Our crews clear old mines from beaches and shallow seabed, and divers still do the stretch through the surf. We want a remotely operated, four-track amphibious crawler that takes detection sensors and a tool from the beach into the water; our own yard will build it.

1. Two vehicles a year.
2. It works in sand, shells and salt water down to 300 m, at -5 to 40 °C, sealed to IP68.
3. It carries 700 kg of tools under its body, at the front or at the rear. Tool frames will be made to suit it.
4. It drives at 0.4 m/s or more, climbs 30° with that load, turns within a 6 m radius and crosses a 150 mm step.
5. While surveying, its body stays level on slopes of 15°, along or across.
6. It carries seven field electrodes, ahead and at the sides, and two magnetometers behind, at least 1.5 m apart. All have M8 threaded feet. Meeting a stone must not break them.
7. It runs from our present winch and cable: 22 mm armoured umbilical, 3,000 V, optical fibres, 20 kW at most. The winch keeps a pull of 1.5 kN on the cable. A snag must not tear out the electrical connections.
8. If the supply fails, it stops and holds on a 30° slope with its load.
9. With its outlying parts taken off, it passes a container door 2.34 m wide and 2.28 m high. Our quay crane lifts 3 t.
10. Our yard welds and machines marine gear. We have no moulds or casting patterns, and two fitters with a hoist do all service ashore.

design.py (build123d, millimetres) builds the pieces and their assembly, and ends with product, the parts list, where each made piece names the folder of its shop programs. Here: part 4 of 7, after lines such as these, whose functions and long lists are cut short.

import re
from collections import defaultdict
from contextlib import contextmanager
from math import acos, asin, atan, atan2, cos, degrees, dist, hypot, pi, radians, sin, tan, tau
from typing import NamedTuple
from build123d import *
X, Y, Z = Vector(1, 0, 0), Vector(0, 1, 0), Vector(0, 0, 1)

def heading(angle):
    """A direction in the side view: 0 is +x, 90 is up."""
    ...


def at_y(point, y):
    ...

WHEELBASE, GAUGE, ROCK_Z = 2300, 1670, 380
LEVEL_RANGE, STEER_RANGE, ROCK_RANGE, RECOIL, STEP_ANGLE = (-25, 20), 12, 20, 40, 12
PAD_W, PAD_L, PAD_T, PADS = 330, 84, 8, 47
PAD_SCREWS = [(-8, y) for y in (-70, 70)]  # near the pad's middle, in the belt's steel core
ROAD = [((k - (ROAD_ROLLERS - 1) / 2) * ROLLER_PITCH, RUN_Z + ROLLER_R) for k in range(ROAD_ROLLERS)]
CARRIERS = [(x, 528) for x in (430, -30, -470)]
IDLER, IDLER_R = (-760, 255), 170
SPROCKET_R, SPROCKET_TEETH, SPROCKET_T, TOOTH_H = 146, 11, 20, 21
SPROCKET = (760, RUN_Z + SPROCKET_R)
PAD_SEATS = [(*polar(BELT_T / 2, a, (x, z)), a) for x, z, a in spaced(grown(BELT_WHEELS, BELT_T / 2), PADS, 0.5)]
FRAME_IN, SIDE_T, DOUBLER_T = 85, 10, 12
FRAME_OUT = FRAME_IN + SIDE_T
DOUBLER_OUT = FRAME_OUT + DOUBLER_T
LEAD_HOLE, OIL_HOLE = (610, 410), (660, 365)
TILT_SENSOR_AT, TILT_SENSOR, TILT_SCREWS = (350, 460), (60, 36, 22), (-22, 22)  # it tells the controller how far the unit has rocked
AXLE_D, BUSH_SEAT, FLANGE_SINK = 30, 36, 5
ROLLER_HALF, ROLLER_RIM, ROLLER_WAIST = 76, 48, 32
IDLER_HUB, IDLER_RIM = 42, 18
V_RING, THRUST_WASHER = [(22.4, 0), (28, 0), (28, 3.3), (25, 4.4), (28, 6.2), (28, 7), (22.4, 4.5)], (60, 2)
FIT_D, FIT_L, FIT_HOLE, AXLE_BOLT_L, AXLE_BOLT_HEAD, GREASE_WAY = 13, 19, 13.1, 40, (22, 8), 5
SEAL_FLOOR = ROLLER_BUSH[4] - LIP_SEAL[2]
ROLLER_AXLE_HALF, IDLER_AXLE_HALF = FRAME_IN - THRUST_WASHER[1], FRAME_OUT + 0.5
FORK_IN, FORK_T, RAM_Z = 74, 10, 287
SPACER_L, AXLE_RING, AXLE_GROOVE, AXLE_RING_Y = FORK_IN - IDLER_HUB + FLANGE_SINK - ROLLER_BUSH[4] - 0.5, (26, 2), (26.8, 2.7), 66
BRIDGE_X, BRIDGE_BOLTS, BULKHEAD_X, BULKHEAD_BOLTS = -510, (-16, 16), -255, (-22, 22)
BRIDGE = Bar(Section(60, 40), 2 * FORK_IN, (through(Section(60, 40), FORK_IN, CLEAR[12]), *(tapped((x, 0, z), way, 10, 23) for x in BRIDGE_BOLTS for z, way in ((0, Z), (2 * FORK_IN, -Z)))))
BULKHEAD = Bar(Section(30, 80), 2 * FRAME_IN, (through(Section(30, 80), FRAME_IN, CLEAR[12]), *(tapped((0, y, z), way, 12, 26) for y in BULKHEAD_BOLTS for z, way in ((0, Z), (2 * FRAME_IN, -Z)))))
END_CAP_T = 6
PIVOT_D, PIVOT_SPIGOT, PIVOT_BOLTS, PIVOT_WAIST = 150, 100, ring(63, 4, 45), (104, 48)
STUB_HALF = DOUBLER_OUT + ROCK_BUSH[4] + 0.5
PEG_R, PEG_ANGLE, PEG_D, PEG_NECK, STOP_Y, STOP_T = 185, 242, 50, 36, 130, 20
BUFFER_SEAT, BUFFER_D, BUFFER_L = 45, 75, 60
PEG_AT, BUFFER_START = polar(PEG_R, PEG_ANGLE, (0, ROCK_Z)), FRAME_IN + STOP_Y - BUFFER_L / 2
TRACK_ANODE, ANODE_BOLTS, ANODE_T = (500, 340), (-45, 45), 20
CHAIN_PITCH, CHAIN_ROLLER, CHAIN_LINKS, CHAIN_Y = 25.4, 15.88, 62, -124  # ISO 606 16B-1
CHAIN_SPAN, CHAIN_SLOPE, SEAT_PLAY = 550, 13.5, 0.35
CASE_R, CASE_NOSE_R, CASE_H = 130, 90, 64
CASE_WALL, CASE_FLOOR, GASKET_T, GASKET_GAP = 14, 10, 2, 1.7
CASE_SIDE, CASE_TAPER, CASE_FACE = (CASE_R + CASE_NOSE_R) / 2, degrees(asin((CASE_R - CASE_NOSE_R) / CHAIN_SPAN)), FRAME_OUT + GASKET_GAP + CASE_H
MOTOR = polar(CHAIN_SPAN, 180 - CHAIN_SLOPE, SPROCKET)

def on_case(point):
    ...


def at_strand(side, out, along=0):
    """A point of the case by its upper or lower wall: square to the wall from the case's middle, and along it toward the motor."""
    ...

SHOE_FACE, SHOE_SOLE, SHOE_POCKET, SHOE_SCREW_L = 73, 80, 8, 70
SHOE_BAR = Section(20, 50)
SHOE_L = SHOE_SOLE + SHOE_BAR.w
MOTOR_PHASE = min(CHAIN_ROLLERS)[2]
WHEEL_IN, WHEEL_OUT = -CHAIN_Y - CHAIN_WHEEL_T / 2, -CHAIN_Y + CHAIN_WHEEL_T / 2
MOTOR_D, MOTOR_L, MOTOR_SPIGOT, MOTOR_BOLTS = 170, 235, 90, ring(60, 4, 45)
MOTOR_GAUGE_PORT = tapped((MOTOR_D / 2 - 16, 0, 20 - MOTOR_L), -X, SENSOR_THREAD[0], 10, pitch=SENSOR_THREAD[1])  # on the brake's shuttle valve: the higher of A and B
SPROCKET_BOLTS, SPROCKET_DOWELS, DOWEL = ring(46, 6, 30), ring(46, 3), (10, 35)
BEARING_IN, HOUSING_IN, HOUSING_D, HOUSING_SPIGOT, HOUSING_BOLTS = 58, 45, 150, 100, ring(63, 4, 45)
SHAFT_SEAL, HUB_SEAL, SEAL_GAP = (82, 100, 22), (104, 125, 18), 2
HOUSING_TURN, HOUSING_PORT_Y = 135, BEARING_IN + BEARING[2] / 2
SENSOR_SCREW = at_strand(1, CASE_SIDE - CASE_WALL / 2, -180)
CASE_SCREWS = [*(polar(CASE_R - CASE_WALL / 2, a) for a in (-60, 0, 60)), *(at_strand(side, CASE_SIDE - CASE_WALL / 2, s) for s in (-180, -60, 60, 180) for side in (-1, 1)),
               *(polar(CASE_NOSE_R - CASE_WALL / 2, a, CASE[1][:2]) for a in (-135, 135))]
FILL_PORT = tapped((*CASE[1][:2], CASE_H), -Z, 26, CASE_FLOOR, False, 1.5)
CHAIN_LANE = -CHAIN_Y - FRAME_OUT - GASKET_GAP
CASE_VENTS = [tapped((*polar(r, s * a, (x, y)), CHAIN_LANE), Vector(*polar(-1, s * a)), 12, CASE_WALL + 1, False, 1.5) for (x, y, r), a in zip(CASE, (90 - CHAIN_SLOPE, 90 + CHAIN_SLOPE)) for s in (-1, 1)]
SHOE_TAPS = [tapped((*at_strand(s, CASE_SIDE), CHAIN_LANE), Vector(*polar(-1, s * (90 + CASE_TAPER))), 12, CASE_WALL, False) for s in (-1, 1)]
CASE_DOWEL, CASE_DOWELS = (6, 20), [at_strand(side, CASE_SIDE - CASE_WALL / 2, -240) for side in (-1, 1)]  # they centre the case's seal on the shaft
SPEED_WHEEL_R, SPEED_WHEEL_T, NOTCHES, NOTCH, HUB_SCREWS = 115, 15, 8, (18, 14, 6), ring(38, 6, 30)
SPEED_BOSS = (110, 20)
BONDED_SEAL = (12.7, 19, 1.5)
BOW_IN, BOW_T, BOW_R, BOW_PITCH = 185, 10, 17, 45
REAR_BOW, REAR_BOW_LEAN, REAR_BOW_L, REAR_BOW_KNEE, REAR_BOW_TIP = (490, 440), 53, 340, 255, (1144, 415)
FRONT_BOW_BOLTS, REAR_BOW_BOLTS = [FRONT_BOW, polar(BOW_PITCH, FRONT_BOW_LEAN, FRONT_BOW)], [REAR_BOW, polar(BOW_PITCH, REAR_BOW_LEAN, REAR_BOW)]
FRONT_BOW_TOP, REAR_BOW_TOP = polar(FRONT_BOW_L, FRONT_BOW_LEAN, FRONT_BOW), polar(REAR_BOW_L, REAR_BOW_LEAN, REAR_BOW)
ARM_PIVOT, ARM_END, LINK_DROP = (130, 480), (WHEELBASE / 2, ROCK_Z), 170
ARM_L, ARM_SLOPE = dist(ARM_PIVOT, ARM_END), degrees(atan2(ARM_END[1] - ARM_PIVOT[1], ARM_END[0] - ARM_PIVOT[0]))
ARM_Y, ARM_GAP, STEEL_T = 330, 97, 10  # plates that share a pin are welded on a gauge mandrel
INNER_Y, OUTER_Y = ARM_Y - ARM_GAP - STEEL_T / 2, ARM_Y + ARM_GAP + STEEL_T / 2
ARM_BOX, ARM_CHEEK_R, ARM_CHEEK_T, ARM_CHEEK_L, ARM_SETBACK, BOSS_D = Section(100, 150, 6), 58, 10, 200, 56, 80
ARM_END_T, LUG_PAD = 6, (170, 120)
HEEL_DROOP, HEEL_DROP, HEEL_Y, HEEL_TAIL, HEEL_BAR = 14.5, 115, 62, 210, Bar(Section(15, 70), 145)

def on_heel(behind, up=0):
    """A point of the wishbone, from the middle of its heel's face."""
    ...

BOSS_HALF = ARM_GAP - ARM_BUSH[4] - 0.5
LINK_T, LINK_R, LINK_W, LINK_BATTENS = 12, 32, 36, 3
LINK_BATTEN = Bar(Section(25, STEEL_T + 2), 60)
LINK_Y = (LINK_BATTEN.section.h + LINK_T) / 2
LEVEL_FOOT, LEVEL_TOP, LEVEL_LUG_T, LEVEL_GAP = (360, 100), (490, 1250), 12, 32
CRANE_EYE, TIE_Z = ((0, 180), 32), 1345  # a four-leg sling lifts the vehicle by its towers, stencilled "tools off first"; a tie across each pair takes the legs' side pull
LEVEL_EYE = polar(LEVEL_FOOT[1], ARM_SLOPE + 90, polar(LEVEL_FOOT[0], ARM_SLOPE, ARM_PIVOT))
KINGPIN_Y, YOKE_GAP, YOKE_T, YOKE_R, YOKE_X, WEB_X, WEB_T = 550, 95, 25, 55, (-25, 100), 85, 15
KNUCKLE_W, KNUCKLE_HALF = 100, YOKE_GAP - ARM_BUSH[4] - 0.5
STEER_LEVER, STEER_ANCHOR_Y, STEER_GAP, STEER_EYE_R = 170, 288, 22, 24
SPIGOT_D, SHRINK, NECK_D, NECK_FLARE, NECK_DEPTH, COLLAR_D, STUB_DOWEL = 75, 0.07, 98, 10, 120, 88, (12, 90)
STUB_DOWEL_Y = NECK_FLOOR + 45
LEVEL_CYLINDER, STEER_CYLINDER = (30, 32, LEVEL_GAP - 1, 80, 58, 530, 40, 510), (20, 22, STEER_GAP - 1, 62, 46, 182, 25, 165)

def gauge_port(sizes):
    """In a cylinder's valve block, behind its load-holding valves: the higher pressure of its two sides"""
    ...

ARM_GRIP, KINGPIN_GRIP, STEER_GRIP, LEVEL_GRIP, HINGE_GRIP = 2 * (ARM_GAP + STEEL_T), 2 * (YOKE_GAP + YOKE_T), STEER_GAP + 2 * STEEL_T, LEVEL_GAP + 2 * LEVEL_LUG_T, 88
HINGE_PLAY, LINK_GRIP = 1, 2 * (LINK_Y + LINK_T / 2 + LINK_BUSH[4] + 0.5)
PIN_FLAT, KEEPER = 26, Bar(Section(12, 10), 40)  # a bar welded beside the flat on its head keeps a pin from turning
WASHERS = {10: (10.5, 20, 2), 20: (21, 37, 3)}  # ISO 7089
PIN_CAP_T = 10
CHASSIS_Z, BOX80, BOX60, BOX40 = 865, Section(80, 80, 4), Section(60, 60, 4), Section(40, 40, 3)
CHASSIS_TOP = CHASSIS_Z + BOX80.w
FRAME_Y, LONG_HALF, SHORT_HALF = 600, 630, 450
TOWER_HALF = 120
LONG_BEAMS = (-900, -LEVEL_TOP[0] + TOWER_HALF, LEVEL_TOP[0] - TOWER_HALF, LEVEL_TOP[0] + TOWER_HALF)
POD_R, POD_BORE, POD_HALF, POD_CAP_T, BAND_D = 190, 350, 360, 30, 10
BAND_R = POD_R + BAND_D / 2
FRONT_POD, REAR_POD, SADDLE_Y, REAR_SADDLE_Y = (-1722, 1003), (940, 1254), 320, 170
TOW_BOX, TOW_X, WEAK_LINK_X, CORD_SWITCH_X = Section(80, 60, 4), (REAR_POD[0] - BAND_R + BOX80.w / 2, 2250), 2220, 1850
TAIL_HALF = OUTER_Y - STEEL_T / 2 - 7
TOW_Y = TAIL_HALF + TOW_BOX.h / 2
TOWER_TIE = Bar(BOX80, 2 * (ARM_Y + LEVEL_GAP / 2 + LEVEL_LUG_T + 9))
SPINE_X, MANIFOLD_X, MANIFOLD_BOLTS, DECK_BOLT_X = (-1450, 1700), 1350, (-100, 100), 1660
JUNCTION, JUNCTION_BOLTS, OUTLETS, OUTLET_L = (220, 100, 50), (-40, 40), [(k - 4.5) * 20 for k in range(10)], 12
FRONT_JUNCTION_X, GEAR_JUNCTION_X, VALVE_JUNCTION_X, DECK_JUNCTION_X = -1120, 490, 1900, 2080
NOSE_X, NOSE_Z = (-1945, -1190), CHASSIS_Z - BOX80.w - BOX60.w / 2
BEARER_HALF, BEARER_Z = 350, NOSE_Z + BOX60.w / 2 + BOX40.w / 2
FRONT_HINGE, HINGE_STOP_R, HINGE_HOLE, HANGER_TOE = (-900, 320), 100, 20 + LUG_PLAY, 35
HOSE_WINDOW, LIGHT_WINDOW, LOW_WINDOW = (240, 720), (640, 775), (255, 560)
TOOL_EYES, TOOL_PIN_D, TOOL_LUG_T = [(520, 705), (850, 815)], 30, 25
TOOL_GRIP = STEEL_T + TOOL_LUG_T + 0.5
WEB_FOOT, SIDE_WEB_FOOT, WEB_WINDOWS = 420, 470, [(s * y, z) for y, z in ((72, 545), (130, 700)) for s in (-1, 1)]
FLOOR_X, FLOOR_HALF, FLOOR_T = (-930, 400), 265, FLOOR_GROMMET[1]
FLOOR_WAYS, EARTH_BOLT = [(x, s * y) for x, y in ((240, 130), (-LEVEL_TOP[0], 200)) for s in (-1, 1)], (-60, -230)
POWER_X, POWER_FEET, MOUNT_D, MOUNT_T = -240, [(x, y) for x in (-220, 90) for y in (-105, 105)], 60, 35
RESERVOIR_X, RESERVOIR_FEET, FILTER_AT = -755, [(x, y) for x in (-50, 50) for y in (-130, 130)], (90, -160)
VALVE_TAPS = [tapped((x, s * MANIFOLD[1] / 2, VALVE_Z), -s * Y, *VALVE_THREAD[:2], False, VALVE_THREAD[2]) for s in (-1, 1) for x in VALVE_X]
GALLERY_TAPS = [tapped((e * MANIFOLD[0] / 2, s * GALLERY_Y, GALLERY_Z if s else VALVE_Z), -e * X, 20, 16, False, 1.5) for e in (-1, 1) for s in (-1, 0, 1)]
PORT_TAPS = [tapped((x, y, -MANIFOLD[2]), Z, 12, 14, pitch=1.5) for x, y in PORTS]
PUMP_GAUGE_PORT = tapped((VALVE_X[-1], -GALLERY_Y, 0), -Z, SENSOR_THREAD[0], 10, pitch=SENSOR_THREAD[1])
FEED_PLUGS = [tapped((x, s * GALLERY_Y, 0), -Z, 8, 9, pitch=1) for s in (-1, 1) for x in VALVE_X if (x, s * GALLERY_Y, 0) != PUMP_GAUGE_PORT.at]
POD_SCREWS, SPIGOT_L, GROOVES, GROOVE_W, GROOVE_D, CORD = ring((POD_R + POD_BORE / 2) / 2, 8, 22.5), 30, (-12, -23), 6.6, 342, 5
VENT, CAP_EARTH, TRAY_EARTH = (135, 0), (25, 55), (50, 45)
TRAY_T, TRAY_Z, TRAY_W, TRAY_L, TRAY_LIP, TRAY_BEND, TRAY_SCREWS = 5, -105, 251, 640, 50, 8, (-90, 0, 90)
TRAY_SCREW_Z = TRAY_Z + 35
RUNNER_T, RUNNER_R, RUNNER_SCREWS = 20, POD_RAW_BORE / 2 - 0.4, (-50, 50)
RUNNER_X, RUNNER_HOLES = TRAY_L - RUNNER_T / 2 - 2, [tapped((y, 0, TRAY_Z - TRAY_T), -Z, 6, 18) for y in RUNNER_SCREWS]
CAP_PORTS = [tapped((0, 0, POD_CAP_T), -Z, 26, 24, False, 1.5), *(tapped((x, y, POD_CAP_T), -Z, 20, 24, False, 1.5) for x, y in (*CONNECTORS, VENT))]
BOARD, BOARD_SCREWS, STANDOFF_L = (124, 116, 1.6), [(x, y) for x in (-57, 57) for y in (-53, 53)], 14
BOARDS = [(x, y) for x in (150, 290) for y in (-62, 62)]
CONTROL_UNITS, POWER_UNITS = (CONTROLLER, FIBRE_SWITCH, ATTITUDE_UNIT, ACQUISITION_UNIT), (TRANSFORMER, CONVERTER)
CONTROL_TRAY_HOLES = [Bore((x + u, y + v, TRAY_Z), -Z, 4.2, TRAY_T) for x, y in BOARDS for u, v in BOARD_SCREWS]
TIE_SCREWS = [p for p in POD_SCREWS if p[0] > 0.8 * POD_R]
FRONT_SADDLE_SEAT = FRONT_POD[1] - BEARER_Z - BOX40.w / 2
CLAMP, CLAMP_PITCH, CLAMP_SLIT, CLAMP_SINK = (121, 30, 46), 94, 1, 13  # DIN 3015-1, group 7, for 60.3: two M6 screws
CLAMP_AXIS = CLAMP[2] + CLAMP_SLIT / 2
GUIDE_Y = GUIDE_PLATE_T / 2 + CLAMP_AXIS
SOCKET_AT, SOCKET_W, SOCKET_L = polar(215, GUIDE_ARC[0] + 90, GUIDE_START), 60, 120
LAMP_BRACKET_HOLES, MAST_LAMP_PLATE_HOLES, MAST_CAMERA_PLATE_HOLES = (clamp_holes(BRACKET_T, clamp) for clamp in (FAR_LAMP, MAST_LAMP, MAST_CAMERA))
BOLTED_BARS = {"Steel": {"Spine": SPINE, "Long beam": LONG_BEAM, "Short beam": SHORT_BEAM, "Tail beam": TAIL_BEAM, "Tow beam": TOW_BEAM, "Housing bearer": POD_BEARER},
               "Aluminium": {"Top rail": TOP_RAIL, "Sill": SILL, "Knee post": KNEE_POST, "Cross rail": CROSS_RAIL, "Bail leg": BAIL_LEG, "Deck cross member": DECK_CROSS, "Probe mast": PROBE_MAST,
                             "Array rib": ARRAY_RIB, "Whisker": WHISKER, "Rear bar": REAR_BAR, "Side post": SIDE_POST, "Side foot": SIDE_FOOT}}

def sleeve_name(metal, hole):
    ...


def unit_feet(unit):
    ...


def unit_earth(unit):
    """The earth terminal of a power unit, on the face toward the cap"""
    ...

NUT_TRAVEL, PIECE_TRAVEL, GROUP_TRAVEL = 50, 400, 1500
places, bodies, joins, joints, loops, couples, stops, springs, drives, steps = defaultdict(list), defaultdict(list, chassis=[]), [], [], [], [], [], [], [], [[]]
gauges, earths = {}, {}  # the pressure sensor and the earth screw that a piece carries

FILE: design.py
class Bench:
    """Local axes in which a part of the vehicle is built. They may be mirrored: handed pieces are symmetric about their own XZ plane."""

    def __init__(self, body, origin=(0, 0, 0), x=X, y=Y, z=Z):
        self.body, self.origin, self.axes = body, Vector(origin), (x, y, z)

    def __call__(self, *p):
        """A point of a cable's way."""
        return self.body, self.point(p)

    def way(self, v):
        return sum((axis * c for axis, c in zip(self.axes, Vector(v))), Vector())

    def point(self, p):
        return self.origin + self.way(p)

    def on(self, body=None, at=(0, 0, 0), x=X, y=Y, z=Z):
        return Bench(body or self.body, self.point(at), self.way(x), self.way(y), self.way(z))

    def copy(self, name, at=(0, 0, 0), z=Z, x=None, body=None):
        x = x or (Z if abs(z.X) > 0.99 else X - z * z.X)
        places[name].append(Plane(self.point(at), self.way(x), self.way(z)).location)
        bodies[body or self.body].append(f"{name}-{len(places[name])}")
        return f"{name}-{len(places[name])}"

    def step(self, copies, way, travel=None):
        """way: the side that the copies come from, several moves from their place outward, or a word for how they are formed in place."""
        shank = re.search(r"M\d+x(\d+)", copies[0])
        travel = travel or (int(shank[1]) + 5 if shank else NUT_TRAVEL if "nut" in copies[0] else GROUP_TRAVEL if copies[0][0] == "@" else PIECE_TRAVEL)
        if isinstance(way, str):
            move = {"in_place": way}
        elif isinstance(way, list):
            move = {"path": [list(self.way(leg)) for leg in way]}
        else:
            move = {"from": list(self.way(way)), "travel": travel}
        steps[-1].append({"put": list(copies), **move})
        return copies

    def put(self, name, at, way, z=Z, x=None, body=None, travel=None):
        metal = next((metal for metal, bars in BOLTED_BARS.items() if name in bars), None)
        if not metal:
            return self.step([self.copy(name, at, z, x, body)], way, travel)[0]
        with self.group(f"{name} {len(places[name]) + 1} with its sleeves", way, PIECE_TRAVEL):
            bar, = self.step([self.copy(name, at, z, x, body)], way)
            place = Plane(places[name][-1])
            own = Bench(self.body, place.origin, place.x_dir, place.y_dir, place.z_dir)
            for hole in BOLTED_BARS[metal][name].holes:
                if hole.sleeve_for:
                    weld(own.put(sleeve_name(metal, hole), hole.at, -hole.along, hole.along), bar)
        return bar

    def put_all(self, name, points, way, z=Z, x=None, travel=None):
        return self.step([self.copy(name, at, z, x) for at in points], way, travel)

    def screw(self, name, points, way, x=None):
        """Bolts, nuts and whatever else comes in along its own axis."""
        return self.put_all(name, points, way, way, x)

    def through_bolt(self, d, length, heads, way, grip, path=None, nut_path=None):
        self.put_all(f"Bolt M{d}x{length}", heads, path or way, way)
        self.put_all(f"Lock nut M{d}", [Vector(p) - way * grip for p in heads], nut_path or -way, -way)

    def shoulder_pin(self, name, thread, heads, way, grip, path=None):
        pins = self.put_all(name, heads, path or way, -way)
        if thread in WASHERS:
            self.put_all(f"Washer M{thread}", [Vector(p) - way * grip for p in heads], -way, -way, travel=NUT_TRAVEL)
            grip += WASHERS[thread][2]
        self.screw(f"Lock nut M{thread}", [Vector(p) - way * grip for p in heads], -way)
        return pins

    def keeper(self, head, way, flat, plate):
        along = way.cross(flat)
        middle = Vector(head) + flat * (PIN_FLAT + 0.5 + KEEPER.section.w / 2) + way * KEEPER.section.h / 2
        weld(self.put("Keeper", middle - along * KEEPER.length / 2, way, along, flat, travel=NUT_TRAVEL), plate)

    def grommets(self, name, points, way, plate):
        for grommet in self.put_all(name, points, way, way, travel=20):
            pressed(grommet, plate)

    def capped_pin(self, name, head, way, flat, grip, path=None):
        self.put(name, head, path or way, -way, flat)
        self.screw("Pin cap", [Vector(head) - way * grip], -way)
        self.screw("Thread-locked bolt M16x35", [Vector(head) - way * (grip + PIN_CAP_T)], -way)

    def bushes(self, name, seat, centre, axis, half):
        for way in (axis, -axis):
            joins.append([self.screw(name, [Vector(centre) + way * half], way)[0], seat, "press"])

    @contextmanager
    def group(self, name, way, travel=None):
        steps.append([])
        yield
        inner = steps.pop()
        steps[0].append({"group": name, "steps": inner})
        self.step([f"@{name}"], way, travel)

    def joint(self, name, moves, at, axis, span=None, kind="hinge", **words):
        joints.append({"name": name, "type": kind, "on": self.body, "moves": moves, "at": list(self.point(at)), "axis": list(axis), **({"range": list(span)} if span else {}), **words})
        return self.on(moves)

    def loop(self, other, at, axis):
        loops.append({"between": [self.body, other.body], "at": list(self.point(at)), "axis": list(axis)})


def weld(piece, *others):
    joins.extend([piece, other, "weld"] for other in others)
    return piece


def pressed(piece, seat):
    joins.append([piece, seat, "press"])


def sealed_wheel(hub, name, at, half):
    """A wheel with its bushes and seals, slid onto its axle."""
    with hub.group(f"{hub.body} wheel", -Y, 200):
        wheel = hub.put(name, at_y(at, 0), Y, Y)
        for way in (Y, -Y):
            seat = Vector(at_y(at, 0)) + way * (half - FLANGE_SINK)
            bush = hub.put("Roller bush", seat, way, way, travel=NUT_TRAVEL)
            pressed(bush, wheel)
            for seal, out in (("Lip seal", SEAL_FLOOR), ("V-ring", FLANGE_SINK)):
                pressed(hub.put(seal, seat + way * out, way, way, travel=20), bush)


def grease_bolts(bench, points):
    bench.put_all("Grease bolt", points, -Y, -Y, travel=NUT_TRAVEL)
    bench.put_all("Grease nipple", [Vector(p) - Y * AXLE_BOLT_HEAD[1] for p in points], -Y, -Y, travel=20)


def running_gear(unit, corner):
    """Each roller goes in between the side plates with its axle; the bolts take thread lock."""
    wheels = [*ROAD, *CARRIERS]
    for k, p in enumerate(wheels, 1):
        with unit.group(f"{corner} roller {k} on its axle", -Z if p in ROAD else Z, 150):
            unit.put("Roller axle", at_y(p, 0), -Y, -Y)
            sealed_wheel(unit.joint(f"{corner} roller {k}", f"{corner} roller {k}", at_y(p, 0), Y), "Roller", p, ROLLER_HALF)
            for way in (Y, -Y):
                unit.put("Thrust washer", at_y(p, way.Y * (FRAME_IN - THRUST_WASHER[1] / 2)), way, travel=20)
    unit.put_all("Axle bolt", [at_y(p, FRAME_OUT) for p in wheels], Y, Y, travel=NUT_TRAVEL)
    grease_bolts(unit, [at_y(p, -FRAME_OUT) for p in wheels])


def tensioner(unit, corner, plate):
    """The ram pushes the idler's fork forward; its grease holds the setting."""
    ram_foot, rod_foot = (BULKHEAD_X - BULKHEAD.section.w / 2, 0, RAM_Z), (BRIDGE_X + BRIDGE.section.w / 2, 0, RAM_Z)
    fork = unit.on(f"{corner} idler fork")
    with unit.group(f"{corner} tensioner", -Y):
        unit.put("Ram bulkhead", (BULKHEAD_X, -FRAME_IN, RAM_Z), X, Y, X)
        ram = unit.step([unit.copy("Tension ram", ram_foot, -X, Z), fork.copy("Ram rod", rod_foot, X)], -X)
        unit.screw("Thread-locked bolt M12x50", [(BULKHEAD_X + BULKHEAD.section.w / 2, 0, RAM_Z)], X)
        fork.put("Fork bridge", (BRIDGE_X, -FORK_IN, RAM_Z), -X, Y, X)
        fork.screw("Thread-locked bolt M12x80", [(BRIDGE_X - BRIDGE.section.w / 2, 0, RAM_Z)], -X)
        fork.put("Fork plate", (0, FORK_IN + FORK_T / 2, 0), Y)
        fork.screw("Thread-locked bolt M10x30", [(BRIDGE_X + x, FORK_IN + FORK_T, RAM_Z) for x in BRIDGE_BOLTS], Y)
        with fork.group(f"{corner} idler on its axle", -Y, 100):
            axle = fork.put("Idler axle", at_y(IDLER, 0), -Y, -Y, Z)
            sealed_wheel(fork.joint(f"{corner} idler", f"{corner} idler", at_y(IDLER, 0), Y), "Idler", IDLER, IDLER_HUB)
            for way in (Y, -Y):
                fork.put("Axle O-ring", at_y(IDLER, way.Y * AXLE_RING_Y), way, way, travel=NUT_TRAVEL)
                fork.put("Idler spacer", at_y(IDLER, way.Y * FORK_IN), way, -way, travel=NUT_TRAVEL)
        fork.put("Fork plate", (0, -FORK_IN - FORK_T / 2, 0), -Y)
        fork.screw("Thread-locked bolt M10x30", [(BRIDGE_X + x, -FORK_IN - FORK_T, RAM_Z) for x in BRIDGE_BOLTS], -Y)
    unit.joint(f"{corner} tension", fork.body, at_y(IDLER, 0), X, (0, RECOIL), "slide", holds_by=ram)
    stops.append({"joint": f"{corner} tension", "at": RECOIL, "between": [axle, plate]})
    return fork


def drive_shaft(unit, shaft, corner):
    """The sprocket's shaft between two spherical roller bearings. Oil comes to the inner one, and passes by a hose and the outer one into the chain case."""
    with unit.group(f"{corner} drive shaft", -Y):
        shaft.put("Drive shaft", at_y(SPROCKET, 0), -Y, -Y)
        sprocket = shaft.put("Sprocket", at_y(SPROCKET, 0), -Y)
        shaft.screw("Thread-locked bolt M10x35", [(SPROCKET[0] + x, -SPROCKET_T / 2, SPROCKET[1] + z) for x, z in SPROCKET_BOLTS], -Y)
        spindle = f"Drive shaft-{len(places['Drive shaft'])}"
        for dowel in shaft.put_all("Dowel", [(SPROCKET[0] + x, -SPROCKET_T / 2, SPROCKET[1] + z) for x, z in SPROCKET_DOWELS], -Y, Y):
            pressed(dowel, spindle)
        for way in (Y, -Y):
            centre = Vector(at_y(SPROCKET, 0))
            carrier = shaft.put("Seal carrier", centre, way, way)
            pressed(carrier, spindle)
            pressed(shaft.put("Shaft face seal half", centre + way * (HOUSING_IN - SEAL_GAP / 2), way, -way), carrier)
            with unit.group(f"{corner} bearing {'inner' if way.Y > 0 else 'outer'}", way):
                housing = unit.put("Blind bearing housing" if way.Y > 0 else "Bearing housing", centre, way, way, heading(HOUSING_TURN))
                outer, inner = unit.step([unit.copy("Bearing outer ring", centre + way * BEARING_IN, way), shaft.copy("Bearing inner ring", centre + way * BEARING_IN, way)], -way)
                seal = unit.put("Shaft face seal half", centre + way * (HOUSING_IN - SEAL_GAP / 2), -way, way)
                for name, out in (("Oil fitting", -X), ("Oil fitting" if way.Y > 0 else "Taper plug M12", Z)):
                    unit.put(name, centre + way * HOUSING_PORT_Y + out * (HOUSING_D / 2 + (2 if name == "Oil fitting" else -0.5)), out, out, Y, travel=20)
            for part, seat in ((outer, housing), (inner, spindle), (seal, housing)):
                pressed(part, seat)
    return sprocket


def chain_drive(unit, shaft, rotor, corner):
    turn = heading(MOTOR_PHASE)
    large, small = shaft.put("Large chain wheel", at_y(SPROCKET, CHAIN_Y), -Y), rotor.put("Small chain wheel", at_y(MOTOR, CHAIN_Y), -Y, heading(MOTOR_PHASE + 90), turn)
    rotor.screw("End cap", [at_y(MOTOR, -WHEEL_OUT)], -Y)
    rotor.screw("Thread-locked bolt M12x30", [at_y(MOTOR, -WHEEL_OUT - END_CAP_T)], -Y)
    shaft.screw("Wheel hub", [at_y(SPROCKET, -WHEEL_OUT)], -Y)
    couples.append({"follows": f"{corner} motor", "drive": f"{corner} drive", "between": [small, large], "belt": unit.put("Chain", (0, CHAIN_Y, 0), "threaded")})
    face, wheel = -CASE_FACE, -CASE_FACE - SEAL_GAP - SPEED_BOSS[1]
    for dowel in unit.put_all("Case dowel", [at_y(on_case(p), -FRAME_IN) for p in CASE_DOWELS], -Y, -Y, travel=NUT_TRAVEL):
        pressed(dowel, f"Outer plate-{len(places['Outer plate'])}")
    unit.put("Case gasket", at_y(SPROCKET, -FRAME_OUT - GASKET_GAP / 2), -Y, heading(90 - CHAIN_SLOPE), heading(-CHAIN_SLOPE))
    case = unit.on(at=at_y(SPROCKET, -FRAME_OUT - GASKET_GAP), x=heading(-CHAIN_SLOPE), y=heading(90 - CHAIN_SLOPE), z=-Y)
    with unit.group(f"{corner} chain case", -Y, 100):
        shell = case.put("Chain case", (0, 0, 0), Z)
        pressed(case.put("Hub face seal half", (0, 0, CASE_H + SEAL_GAP / 2), Z, -Z), shell)
        for side, tap in zip((-1, 1), SHOE_TAPS):
            out, along = -tap.along, Vector(*at_strand(side, 0, 1)) - Vector(*at_strand(side, 0))
            case.put("Chain shoe", (*at_strand(side, SHOE_FACE + SHOE_BAR.w / 2, -SHOE_L / 2), CHAIN_LANE), -Z, along, out)
            case.screw(f"Set screw M12x{SHOE_SCREW_L}", [(*at_strand(side, SHOE_FACE + SHOE_BAR.w - SHOE_POCKET + SHOE_SCREW_L), CHAIN_LANE)], out, Z)
            case.put("Sealing nut", tap.at, out, out, Z, travel=SHOE_SCREW_L)
        for vent in CASE_VENTS:
            case.put("Taper plug M12", Vector(vent.at) + vent.along * 0.5, -vent.along, -vent.along, Z, travel=20)
        case.put("Fill plug", FILL_PORT.at, Z, travel=20)
    unit.screw("Thread-locked screw M6x75", [at_y(on_case(p), face) for p in CASE_SCREWS if p != SENSOR_SCREW], -Y)
    sensor = on_case(SENSOR_SCREW)
    unit.screw("Speed sensor", [at_y(sensor, face)], -Y, Vector(at_y(SPROCKET, 0)) - Vector(at_y(sensor, 0)))
    unit.screw("Thread-locked screw M6x90", [at_y(sensor, face - 15)], -Y)
    with shaft.group(f"{corner} speed wheel", -Y, 100):
        disc = shaft.put("Speed wheel", at_y(SPROCKET, face - SEAL_GAP), -Y, -Y)
        pressed(shaft.put("Hub face seal half", at_y(SPROCKET, face - SEAL_GAP / 2), Y, -Y), disc)
    shaft.screw("Thread-locked screw M8x65", [(SPROCKET[0] + x, wheel, SPROCKET[1] + z) for x, z in HUB_SCREWS], -Y)
    shaft.screw("Bonded seal", [at_y(SPROCKET, wheel)], -Y)
    shaft.screw("Thread-locked bolt M12x30", [at_y(SPROCKET, wheel - BONDED_SEAL[2])], -Y)


def bow(unit, leg, post, seat, bolts, bars):
    """Two legs on stand-off posts, and bars across the belt."""
    for way in (Y, -Y):
        unit.screw(post, [at_y(p, way.Y * seat) for p in bolts], way)
        unit.put(leg, way * (BOW_IN + BOW_T / 2), way)
        unit.screw("Thread-locked bolt M10x110", [at_y(p, way.Y * (BOW_IN + BOW_T)) for p in bolts], way)
        if way == Y:
            unit.put_all("Bow bar", [at_y(p, -BOW_IN) for p in bars], -Y, Y)
        unit.screw("Thread-locked bolt M10x30", [at_y(p, way.Y * (BOW_IN + BOW_T)) for p in bars], way)

def track_unit(knuckle, corner, end, side):
    unit = Bench(f"{corner} track frame", (end * WHEELBASE / 2, side * GAUGE / 2, 0), X, -side * Y)
    shaft, rotor = unit.joint(f"{corner} drive", f"{corner} sprocket", at_y(SPROCKET, 0), -Y), unit.joint(f"{corner} motor", f"{corner} motor shaft", at_y(MOTOR, 0), -Y)
    pivot = (0, 0, ROCK_Z)

    def close(way):
        """A doubler and the bolts through one side."""
        unit.put("Doubler", way * (FRAME_OUT + DOUBLER_T / 2), way)
        unit.screw("Thread-locked bolt M10x45", [(x, way.Y * DOUBLER_OUT, ROCK_Z + z) for x, z in PIVOT_BOLTS], way)
        unit.screw("Thread-locked bolt M12x45", [(BULKHEAD_X, way.Y * DOUBLER_OUT, RAM_Z + z) for z in BULKHEAD_BOLTS], way)
        unit.screw("Thread-locked bolt M10x30", [(SPROCKET[0] + x, way.Y * FRAME_OUT, SPROCKET[1] + z) for x, z in HOUSING_BOLTS], way)
        fork.screw("End cap", [at_y(IDLER, way.Y * IDLER_AXLE_HALF)], way)
        if way == Y:
            fork.screw("Axle bolt", [at_y(IDLER, IDLER_AXLE_HALF + END_CAP_T)], Y)
        else:
            grease_bolts(fork, [at_y(IDLER, -IDLER_AXLE_HALF - END_CAP_T)])
        if end > 0:
            unit.screw("Washer M10", [at_y(p, way.Y * DOUBLER_OUT) for p in FRONT_BOW_BOLTS], way)
            unit.screw("Thread-locked bolt M10x25", [at_y(p, way.Y * (DOUBLER_OUT + WASHERS[10][2])) for p in FRONT_BOW_BOLTS], way)

    with unit.group(f"{corner} track unit", -Y):
        plate = unit.put("Inner plate", (0, FRAME_IN + SIDE_T / 2, 0), -Y)
        unit.grommets("Lead grommet", [at_y(p, FRAME_IN + SIDE_T / 2) for p in (LEAD_HOLE, OIL_HOLE)], Y, plate)
        unit.screw("Tilt sensor", [at_y(TILT_SENSOR_AT, FRAME_OUT)], Y)
        unit.screw("Thread-locked screw M6x30", [(TILT_SENSOR_AT[0] + b, FRAME_OUT + TILT_SENSOR[2], TILT_SENSOR_AT[1]) for b in TILT_SCREWS], Y)
        unit.put("Anode", at_y(TRACK_ANODE, FRAME_OUT + ANODE_T / 2), Y)
        unit.screw("Thread-locked bolt M10x30", [(TRACK_ANODE[0] + b, FRAME_OUT + ANODE_T, TRACK_ANODE[1]) for b in ANODE_BOLTS], Y)
        with unit.group(f"{corner} pivot", -Y):
            unit.bushes("Rocking bush", unit.put("Pivot housing", pivot, Y, Y), pivot, Y, DOUBLER_OUT)
        fork = tensioner(unit, corner, plate)
        sprocket = drive_shaft(unit, shaft, corner)
        close(Y)
        unit.grommets("Lead grommet", [at_y(LEAD_HOLE, -FRAME_IN - SIDE_T / 2)], -Y, unit.put("Outer plate", (0, -FRAME_IN - SIDE_T / 2, 0), -Y))
        with unit.group(f"{corner} stop peg", Y):
            unit.screw("Stop peg", [at_y(PEG_AT, -FRAME_IN)], Y)
            buffer, = unit.screw("Stop buffer", [at_y(PEG_AT, STOP_Y - BUFFER_L / 2)], Y)
            unit.screw("Pin cap", [at_y(PEG_AT, STOP_Y + BUFFER_L / 2)], Y)
            unit.screw("Thread-locked bolt M16x35", [at_y(PEG_AT, STOP_Y + BUFFER_L / 2 + PIN_CAP_T)], Y)
        unit.screw("Thread-locked bolt M12x30", [at_y(PEG_AT, -FRAME_OUT)], -Y)
        close(-Y)
        running_gear(unit, corner)
        motor = unit.step([unit.copy("Track motor", at_y(MOTOR, -FRAME_IN), -Y), rotor.copy("Motor shaft", at_y(MOTOR, -FRAME_IN), -Y, heading(MOTOR_PHASE))], Y)
        out, _, back = MOTOR_GAUGE_PORT.at
        gauges[motor[0]] = unit.put("Pressure sensor", (MOTOR[0] + out, -FRAME_IN - back, MOTOR[1]), X, X, travel=20)
        unit.screw("Thread-locked bolt M12x30", [(MOTOR[0] + x, -FRAME_OUT, MOTOR[1] + z) for x, z in MOTOR_BOLTS], -Y)
        chain_drive(unit, shaft, rotor, corner)
        belt = unit.put("Belt", (0, 0, 0), "wound")  # it is endless: it is laid round sprocket and rollers first, and levered over the idler, which is drawn back
        runs = defaultdict(list)
        for x, z, a in PAD_SEATS:
            runs[round(a, 3)].append(Vector(x, 0, z))
        for a, seats in runs.items():
            unit.put_all("Grouser pad", seats, heading(a), heading(a), heading(a + 90))
            unit.screw("Thread-locked pad screw", [p + heading(a) * PAD_T + heading(a + 90) * u + Y * v for p in seats for u, v in PAD_SCREWS], heading(a), Y)
        if end < 0:
            bow(unit, "Front bow leg", "Short post", DOUBLER_OUT, FRONT_BOW_BOLTS, [FRONT_BOW_TOP])
        elif side < 0:
            bow(unit, "Rear bow leg", "Long post", FRAME_OUT, REAR_BOW_BOLTS, [REAR_BOW_TOP, REAR_BOW_TIP])
    unit.put("Rock cap", (0, -STUB_HALF, ROCK_Z), -Y, -Y, body=knuckle.body)
    unit.on(knuckle.body).screw("Thread-locked bolt M16x35", [(0, -STUB_HALF - 14, ROCK_Z)], -Y)
    unit.on(knuckle.body).joint(f"{corner} rock", unit.body, pivot, Y, (-ROCK_RANGE, ROCK_RANGE), holds_by="load", after={f"{corner} level": LEVEL_RANGE[1]})
    stops.extend({"joint": f"{corner} rock", "at": a, "between": [buffer, f"Stop plate-{len(places['Stop plate'])}"]} for a in (-ROCK_RANGE, ROCK_RANGE))
    stops.append({"joint": f"{corner} tension", "at": 0, "between": [f"Idler-{len(places['Idler'])}", belt]})
    couples.append({"follows": f"{corner} idler", "drive": f"{corner} drive", "between": [f"Idler-{len(places['Idler'])}", sprocket], "belt": belt})
    # 180 cc at 190 bar through 13:24: the four tracks pull 23 kN at 0.5 m/s, up 30 deg laden or 45 deg empty.
    drives.append({"joint": f"{corner} drive", "by": motor, "rated": 900, "peak": 950, "speed": 180, "brake": True})


def cylinder(bench, name, sizes, corner, base, tip, axis, way, ports):
    """A bought cylinder from an eye at base to an eye at tip; the rod's eye closes a loop."""
    along = (Vector(tip) - Vector(base)).normalized()
    barrel = bench.joint(f"{corner} {name} swing", f"{corner} {name} barrel", base, axis)
    piston = barrel.joint(f"{corner} {name} stroke", f"{corner} {name} rod", tip, bench.way(along), kind="slide")
    side = ports.cross(along) * bench.way(X).cross(bench.way(Y)).dot(bench.way(Z))
    ram = bench.step([barrel.copy(f"{name.title()} cylinder", base, along, side), piston.copy(f"{name.title()} rod", tip, -along, side)], way)
    _, out, down = gauge_port(sizes).at
    gauges[ram[0]] = barrel.put("Pressure sensor", Vector(base) + along * down + ports * out, ports, ports, travel=20)
    return piston, ram


def from_below(inboard):
    return [-Y * inboard, -Z * 600]


def suspension(corner, end, side):
    """A wishbone and a link carry the upright as a parallelogram; the knuckle steers in it."""
    frame, swing = Bench("chassis", x=end * X, y=side * Y), -end * Y
    along, up = heading(ARM_SLOPE), heading(ARM_SLOPE + 90)
    pivot, hub = Vector(at_y(ARM_PIVOT, ARM_Y)), Vector(at_y(ARM_END, ARM_Y))
    arm = frame.joint(f"{corner} level", f"{corner} wishbone", pivot, swing, LEVEL_RANGE)
    piston, ram = cylinder(frame, "levelling", LEVEL_CYLINDER, corner, at_y(LEVEL_TOP, ARM_Y), at_y(LEVEL_EYE, ARM_Y), swing, -Z, -Y)
    frame.shoulder_pin("Cylinder pin", 20, [at_y(LEVEL_TOP, ARM_Y + LEVEL_GRIP / 2)], Y, LEVEL_GRIP)
    with arm.group(f"{corner} wishbone", -Z):
        beam = arm.put("Wishbone beam", pivot + along * ARM_SETBACK, Z, along, up)
        for eye, inward in ((pivot, along), (hub, -along)):
            weld(arm.put("Wishbone end plate", eye + inward * (ARM_SETBACK - ARM_END_T / 2), -inward, up, Y), beam)
            cheeks = [weld(arm.put("Wishbone cheek", eye + way * (ARM_BOX.h + ARM_CHEEK_T) / 2, way, up, inward), beam) for way in (Y, -Y)]
            weld(arm.put("Wishbone boss", eye, Y, Y), *cheeks)
        boss = f"Wishbone boss-{len(places['Wishbone boss']) - 1}"
        heels = [weld(arm.put("Heel plate", pivot + way * HEEL_Y, -up, up, along), beam, boss) for way in (Y, -Y)]
        u, v = on_heel(HEEL_BAR.section.w / 2)
        weld(arm.put("Heel bar", pivot + along * u + up * v - Y * HEEL_BAR.length / 2, -X, Y, heading(HEEL_DROOP)), *heels)
        pad = weld(arm.put("Lug pad", pivot + along * LEVEL_FOOT[0] + up * (ARM_BOX.w + STEEL_T) / 2, up, Y, along), beam)
        for way in (Y, -Y):
            weld(arm.put("Cylinder lug", Vector(at_y(LEVEL_EYE, ARM_Y)) + way * (LEVEL_GAP + LEVEL_LUG_T) / 2, up, up, along), pad)
        for k, eye in enumerate((pivot, hub), len(places["Wishbone boss"]) - 1):
            arm.bushes("Wishbone bush", f"Wishbone boss-{k}", eye, Y, BOSS_HALF)
    frame.capped_pin("Wishbone pin", pivot + Y * ARM_GRIP / 2, Y, Z, ARM_GRIP)
    arm.shoulder_pin("Cylinder pin", 20, [at_y(LEVEL_EYE, ARM_Y - LEVEL_GRIP / 2)], -Y, LEVEL_GRIP)
    piston.loop(arm, at_y(LEVEL_EYE, ARM_Y), swing)
    drives.append({"joint": f"{corner} level", "by": ram, "rated": 22500, "peak": 23700, "speed": 3.2, "brake": True})

    upright = arm.joint(f"{corner} upright", f"{corner} upright", hub, swing).on(at=at_y(ARM_END, 0))
    levels = [(STEER_GAP + STEEL_T) / 2 * s for s in (-1, 1)]
    with upright.group(f"{corner} upright", X):
        web = upright.put("Upright web", (WEB_X, ARM_Y, 0), X, Z, Y)
        cheeks = [weld(upright.put(name, (0, y, 0), way), web) for name, y, way in (("Outer cheek", OUTER_Y, Y), ("Inner cheek", INNER_Y, -Y))]
        for z in levels:
            weld(upright.put("Anchor lug", (STEER_LEVER, STEER_ANCHOR_Y, z), X, Y, X), web)
        yokes = [weld(upright.put("Kingpin yoke", way * (YOKE_GAP + YOKE_T / 2), way, Y, X), web, *cheeks) for way in (Z, -Z)]
        arm_pin, kingpin = (0, ARM_Y - ARM_GRIP / 2, 0), (0, KINGPIN_Y, KINGPIN_GRIP / 2)
        upright.keeper(arm_pin, -Y, Z, cheeks[1])
        upright.keeper(kingpin, Z, -Y, yokes[0])
    upright.capped_pin("Wishbone pin", arm_pin, -Y, Z, ARM_GRIP, from_below(ARM_GRIP + 10))
    eyes = [Vector(x, INNER_Y, z - LINK_DROP) for x, z in (ARM_PIVOT, ARM_END)]
    link = frame.joint(f"{corner} link", f"{corner} link", eyes[0], swing)
    with link.group(f"{corner} link", -Z):
        inner = link.put("Parallel link", eyes[0] - Y * LINK_Y, -Y, up, along)
        battens = link.put_all("Link batten", [eyes[0] + along * (ARM_L * (k + 1) / (LINK_BATTENS + 1) - LINK_BATTEN.length / 2) for k in range(LINK_BATTENS)], Y, along, up)
        outer = link.put("Parallel link", eyes[0] + Y * LINK_Y, Y, up, along)
        for batten in battens:
            weld(batten, inner, outer)
        for bar, way in ((inner, -Y), (outer, Y)):
            for bush in link.screw("Link bush", [eye + way * (LINK_Y + LINK_T / 2) for eye in eyes], way):
                pressed(bush, bar)
    for holder, eye, way in zip((frame, frame.on(upright.body)), eyes, (Y, -Y)):
        holder.shoulder_pin("Link pin", 20, [eye + way * LINK_GRIP / 2], way, LINK_GRIP, from_below(-way.Y * 2 * LINK_GRIP))
    link.loop(upright, eyes[1], swing)

    knuckle = upright.joint(f"{corner} steer", f"{corner} knuckle", (0, KINGPIN_Y, 0), Z, (-STEER_RANGE, STEER_RANGE))
    with knuckle.group(f"{corner} knuckle", Y):
        block = knuckle.put("Knuckle", (0, KINGPIN_Y, 0), Z, Z, Y)
        peg = heading(PEG_ANGLE)
        weld(knuckle.put("Stop plate", (0, GAUGE / 2 - STOP_Y, 0), Y, Vector(-end * peg.X, 0, -peg.Z)), block)
        for z in levels:
            weld(knuckle.put("Steering lever", (STEER_LEVER, KINGPIN_Y, z), X, Y, X), block)
        pressed(knuckle.put("Stub axle", (0, GAUGE / 2, 0), Y, Y, Z), block)
        pressed(knuckle.put("Stub dowel", (0, KINGPIN_Y + STUB_DOWEL_Y, -STUB_DOWEL[1] / 2), Z), block)
        knuckle.bushes("Wishbone bush", block, (0, KINGPIN_Y, 0), Z, KNUCKLE_HALF)
    upright.capped_pin("Kingpin", kingpin, Z, -Y, KINGPIN_GRIP)
    piston, ram = cylinder(upright, "steering", STEER_CYLINDER, corner, (STEER_LEVER, STEER_ANCHOR_Y, 0), (STEER_LEVER, KINGPIN_Y, 0), Z, X, Z)
    for holder, y in ((upright, STEER_ANCHOR_Y), (knuckle, KINGPIN_Y)):
        holder.shoulder_pin("Clevis pin", 16, [(STEER_LEVER, y, STEER_GRIP / 2)], Z, STEER_GRIP)
    piston.loop(knuckle, (STEER_LEVER, KINGPIN_Y, 0), Z)
    drives.append({"joint": f"{corner} steer", "by": ram, "rated": 4400, "peak": 4650, "speed": 5, "brake": True})
    track_unit(knuckle, corner, end, side)


def chassis(frame):
    """MIG-welded from plate and box section."""
    beam_z = CHASSIS_Z + BOX80.w / 2
    spine = frame.put("Spine", (SPINE_X[0], 0, CHASSIS_Z - BOX80.w / 2), Z, X, Z)
    beams = {x: frame.put("Long beam", (x, -LONG_HALF, beam_z), Z, Y, Z) for x in LONG_BEAMS}
    beams |= {x: frame.put("Short beam", (x, -SHORT_HALF, beam_z), Z, Y, Z) for x in (-LEVEL_TOP[0] - TOWER_HALF, REAR_POD[0] - BAND_R)}
    tail_beam = frame.put("Tail beam", (REAR_POD[0] + BAND_R, -TAIL_HALF, beam_z), Z, Y, Z)
    weld(spine, *beams.values(), tail_beam)
    web, inner_plates = weld(frame.put("Centre web", (0, 0, 0), -Z, Z, Y), spine), []
    for s in (-1, 1):
        inner_plates.append(weld(frame.put("Inner chassis plate", (0, s * INNER_Y, 0), -Z), web, *beams.values()))
        side_web = weld(frame.put("Side web", (0, s * ARM_Y, 0), -Z, Z, Y), inner_plates[-1])
        outer = weld(frame.put("Outer chassis plate", (0, s * OUTER_Y, 0), -Z), side_web, *beams.values())
        for end in (-1, 1):
            frame.keeper((end * ARM_PIVOT[0], s * (ARM_Y + ARM_GRIP / 2), ARM_PIVOT[1]), s * Y, Z, outer)
    weld(frame.put("Tow beam", (TOW_X[0], TOW_Y, beam_z), Y, X, Z), outer, tail_beam, beams[REAR_POD[0] - BAND_R])
    floor = weld(frame.put("Floor plate", (0, 0, CHASSIS_TOP + FLOOR_T / 2), Z, Y, X), *(beam for x, beam in beams.items() if x < FLOOR_X[1]))
    towers = defaultdict(list)
    for end, side, way in ((e, s, w) for w in (-1, 1) for e in (-1, 1) for s in (-1, 1)):
        tower = frame.put("Tower plate", (end * LEVEL_TOP[0], side * (ARM_Y + way * (LEVEL_GAP + LEVEL_LUG_T) / 2), LEVEL_TOP[1]), Z)
        towers[end].append(weld(tower, *(beams[end * LEVEL_TOP[0] + s * TOWER_HALF] for s in (-1, 1))))
    ties = [weld(frame.put("Tower tie", (end * LEVEL_TOP[0], -TOWER_TIE.length / 2, TIE_Z), Y, Y, Z, travel=GROUP_TRAVEL), *plates) for end, plates in towers.items()]
    for s in (-1, 1):
        weld(frame.put("Socket plate", (-LEVEL_TOP[0], GUIDE_Y + s * (SOCKET_W + STEEL_T) / 2, TIE_Z), Z), ties[0])
    nose = weld(frame.put("Nose beam", (NOSE_X[0], 0, NOSE_Z), -Z, X, Z), spine)
    for s in (-1, 1):
        weld(frame.put("Housing bearer", (FRONT_POD[0] + s * BAND_R, -BEARER_HALF, BEARER_Z), Z, Y, Z), nose)
    weld(frame.put("Hanger", (FRONT_HINGE[0], 0, FRONT_HINGE[1] - HANGER_TOE), -Z), spine)
    frame.grommets("Floor grommet", [(*p, CHASSIS_TOP + FLOOR_T / 2) for p in FLOOR_WAYS], Z, floor)
    frame.grommets("Web grommet", [(0, *p) for p in WEB_WINDOWS], X, web)
    for s, plate in zip((-1, 1), inner_plates):
        frame.grommets("Web grommet", [(end * HOSE_WINDOW[0], s * INNER_Y, HOSE_WINDOW[1]) for end in (-1, 1)], s * Y, plate)


def tool_station(frame):
    for side in (-1, 1):
        wall, heads = frame.on(y=side * Y), [(-x, INNER_Y + STEEL_T / 2 - TOOL_GRIP, z) for x, z in TOOL_EYES]
        wall.put_all("Tool spacer", heads, -Z, Y)
        wall.shoulder_pin("Tool pin", 20, heads, -Y, TOOL_GRIP, from_below(80))


def tow_point(frame):
    for name, x, way, bolt in (("Weak link", WEAK_LINK_X, Y, "Thread-locked bolt M12x100"), ("Pull-cord switch", CORD_SWITCH_X, X, "Thread-locked screw M8x90")):
        frame.screw(name, [(x, TOW_Y, CHASSIS_TOP)], Z, way)
        frame.screw(bolt, [(x, TOW_Y, CHASSIS_Z)], -Z)


def junction_box(frame, x, foot, way, screw, grip, path=None):
    frame.put("Junction box", (x, 0, foot), way, way, X, travel=100)
    frame.put_all(screw, [Vector(x + b, 0, foot) - way * grip for b in JUNCTION_BOLTS], path or -way, -way)


def hydraulics(frame):
    junction_box(frame, FRONT_JUNCTION_X, CHASSIS_Z, Z, "Thread-locked screw M8x90", BOX80.w)
    junction_box(frame, GEAR_JUNCTION_X, CHASSIS_Z - BOX80.w, -Z, "Thread-locked screw M8x90", BOX80.w, [Z * 200, X * 250, Z * 600])
    floor, under = CHASSIS_TOP + FLOOR_T, CHASSIS_TOP
    earths["chassis"], = frame.screw("Earth bolt M8x20", [(*EARTH_BOLT, floor)], Z)
    frame.screw("Lock nut M8", [(*EARTH_BOLT, under)], -Z)
    with frame.group("power unit", [Z * 5, X * 283, Z * 900]):
        frame.put("Power unit", (POWER_X, 0, floor + MOUNT_T), Z)
        frame.screw("Rubber mount", [(POWER_X + x, y, floor + MOUNT_T) for x, y in POWER_FEET], -Z)
    frame.screw("Thread-locked bolt M12x20", [(POWER_X + x, y, under) for x, y in POWER_FEET], -Z)
    frame.put("Reservoir", (RESERVOIR_X, 0, floor), Z)
    frame.put("Oil filter", (*FILTER_AT, floor), Z)
    frame.screw("Thread-locked bolt M12x30", [*((RESERVOIR_X + x, y, under) for x, y in RESERVOIR_FEET), (*FILTER_AT, under)], -Z)
    pack = frame.on(at=(MANIFOLD_X, 0, CHASSIS_Z - BOX80.w))
    with pack.group("valve pack", -Z):
        pack.put("Manifold", (0, 0, 0), Z)
        front, rear = GALLERY_TAPS[:3], GALLERY_TAPS[3:]
        for name, taps in (("Valve", VALVE_TAPS[:6]), ("Valve", VALVE_TAPS[6:]), ("Port fitting", PORT_TAPS), ("Taper plug M8", FEED_PLUGS),
                           ("Port plug", front[2:]), ("Port plug", rear[1:2]), ("Gallery fitting", front[:2]), ("Gallery fitting", rear[::2])):
            pack.screw(name, [h.at for h in taps], -taps[0].along)
        gauges["Manifold-1"] = pack.put("Pressure sensor", PUMP_GAUGE_PORT.at, Z, travel=20)
    pack.screw("Thread-locked bolt M12x100", [(x, 0, BOX80.w) for x in MANIFOLD_BOLTS], Z)


def housing(frame, name, centre, outward, tray, units, connectors):
    """A pressure housing; its tray slides in with the connector cap."""
    pod = frame.on(at=at_y(centre, 0), x=Z, y=outward.cross(Z), z=outward)
    inside = pod.on(at=(0, 0, POD_HALF - SPIGOT_L), x=-Z, y=Y, z=X)
    ties = [(y, outward.Y * x) for x, y in TIE_SCREWS] if name == "front" else []

    def cap(kind, way):
        pod.put(kind, way * POD_HALF, way, way, X)
        for z in GROOVES:
            pod.put("Cap O-ring", way * (POD_HALF + z + GROOVE_W / 2), -way, way)

    with frame.group(f"{name} housing", Z):
        pod.put("Housing tube", (0, 0, 0), Z)
        with pod.group(f"{name} blind cap", -Z):
            cap("Blind cap", -Z)
        pod.screw("Thread-locked screw M6x40", [(x, y, -POD_HALF - POD_CAP_T) for x, y in POD_SCREWS], -Z)
        with pod.group(f"{name} connector cap", Z):
            cap("Connector cap", Z)
            for kind, hole in zip((*connectors, "Vent valve"), CAP_PORTS):
                pod.screw(kind, [Vector(hole.at) + Z * POD_HALF], Z)
            earths[f"{name} cap"], = pod.screw("Earth screw M6x10", [(*CAP_EARTH, POD_HALF - SPIGOT_L)], -Z)
            sheet = inside.put(tray, (0, 0, 0), X)
            inside.screw("Thread-locked bolt M8x20", [(TRAY_T, y, TRAY_SCREW_Z) for y in TRAY_SCREWS], X)
            earths[tray], = inside.screw("Earth bolt M8x20", [(*TRAY_EARTH, TRAY_Z)], Z)
            inside.put("Lock nut M8", (*TRAY_EARTH, TRAY_Z - TRAY_T), -Z, -Z)
            inside.put("Tray runner", (RUNNER_X, 0, 0), -Z, Z, Y)
            inside.screw("Screw M6x20", [(RUNNER_X, y, TRAY_Z) for y in RUNNER_SCREWS], Z)
            for unit, size in units.items():
                inside.put(unit, (*size[0], TRAY_Z), Z)
                inside.screw("Thread-locked screw M6x16", [(x, y, TRAY_Z - TRAY_T) for x, y in unit_feet(size)], -Z)
                if size in POWER_UNITS:
                    earths[unit], = inside.screw("Earth screw M6x10", [Vector(*size[0], TRAY_Z) + Vector(unit_earth(size).at)], -X)
            if name == "rear":
                posts, top = [h.at[:2] for h in CONTROL_TRAY_HOLES], TRAY_Z - TRAY_T + STANDOFF_L
                for post in inside.put_all("Stand-off", [(*p, TRAY_Z - TRAY_T) for p in posts], -Z):
                    pressed(post, sheet)
                inside.put_all("Valve driver board", [(*p, top) for p in BOARDS], Z)
                inside.screw("Screw M3x8", [(*p, top + BOARD[2]) for p in posts], Z)
        pod.screw("Thread-locked screw M6x40", [(*p, POD_HALF + POD_CAP_T) for p in POD_SCREWS if all(dist(p, tie) > 1 for tie in ties)], Z)
        if ties:
            frame.put("Cable plate", Vector(at_y(centre, 0)) + outward * (POD_HALF + POD_CAP_T + TRAY_T / 2), outward)
            pod.screw("Thread-locked screw M6x45", [(*p, POD_HALF + POD_CAP_T + TRAY_T) for p in ties], Z)


def housings(frame):
    frame.put_all("Front saddle", [at_y(FRONT_POD, y) for y in (-SADDLE_Y, SADDLE_Y)], Z)
    seat = FRONT_POD[1] - FRONT_SADDLE_SEAT
    housing(frame, "front", FRONT_POD, Y, "Power tray", dict(zip(("Transformer", "Converter"), POWER_UNITS)),
            ["High-voltage connector", *["Power connector"] * 2, *["Port plug"] * 6])
    frame.put_all("Front band", [at_y(FRONT_POD, y) for y in (-SADDLE_Y, SADDLE_Y)], Z)
    frame.screw("Lock nut M10", [(FRONT_POD[0] + x, y, seat - BOX40.w) for x in (-BAND_R, BAND_R) for y in (-SADDLE_Y, SADDLE_Y)], -Z)
    saddles = [at_y(REAR_POD, y) for y in (-REAR_SADDLE_Y, REAR_SADDLE_Y)]
    frame.put_all("Rear saddle", saddles, Z)
    housing(frame, "rear", REAR_POD, -Y, "Control tray", dict(zip(("Controller", "Fibre switch", "Attitude unit", "Acquisition unit"), CONTROL_UNITS)),
            ["Coil connector", *["Power connector"] * 2, "Fibre connector", *["Signal connector"] * 5])
    frame.put_all("Rear band", saddles, Z)
    frame.screw("Lock nut M10", [(x + s * BAND_R, y, CHASSIS_Z) for x, y, _ in saddles for s in (-1, 1)], -Z)


def clamp(frame, way, seats, unit, at=None):
    """Pairs of clamp halves on faces that look one way; each seat is a point of the face and the axis of what is held."""
    seats = [(Vector(base), axis, axis.cross(way)) for base, axis in seats]
    halves = [frame.put("Clamp half", base, way, way, wide, travel=150) for base, _, wide in seats]
    held = frame.put(unit, at, way) if at else frame.put(unit, seats[0][0] + way * CLAMP_AXIS, way, seats[0][1], way, travel=150)
    for base, _, wide in seats:
        halves.append(frame.put("Clamp half", base + way * 2 * CLAMP_AXIS, way, -way, wide, travel=150))
        frame.screw("Thread-locked screw M6x90", [base + way * (2 * CLAMP_AXIS - CLAMP_SINK) + wide * s * CLAMP_PITCH / 2 for s in (-1, 1)], way)
    joins.extend([half, held, "clamp"] for half in halves)
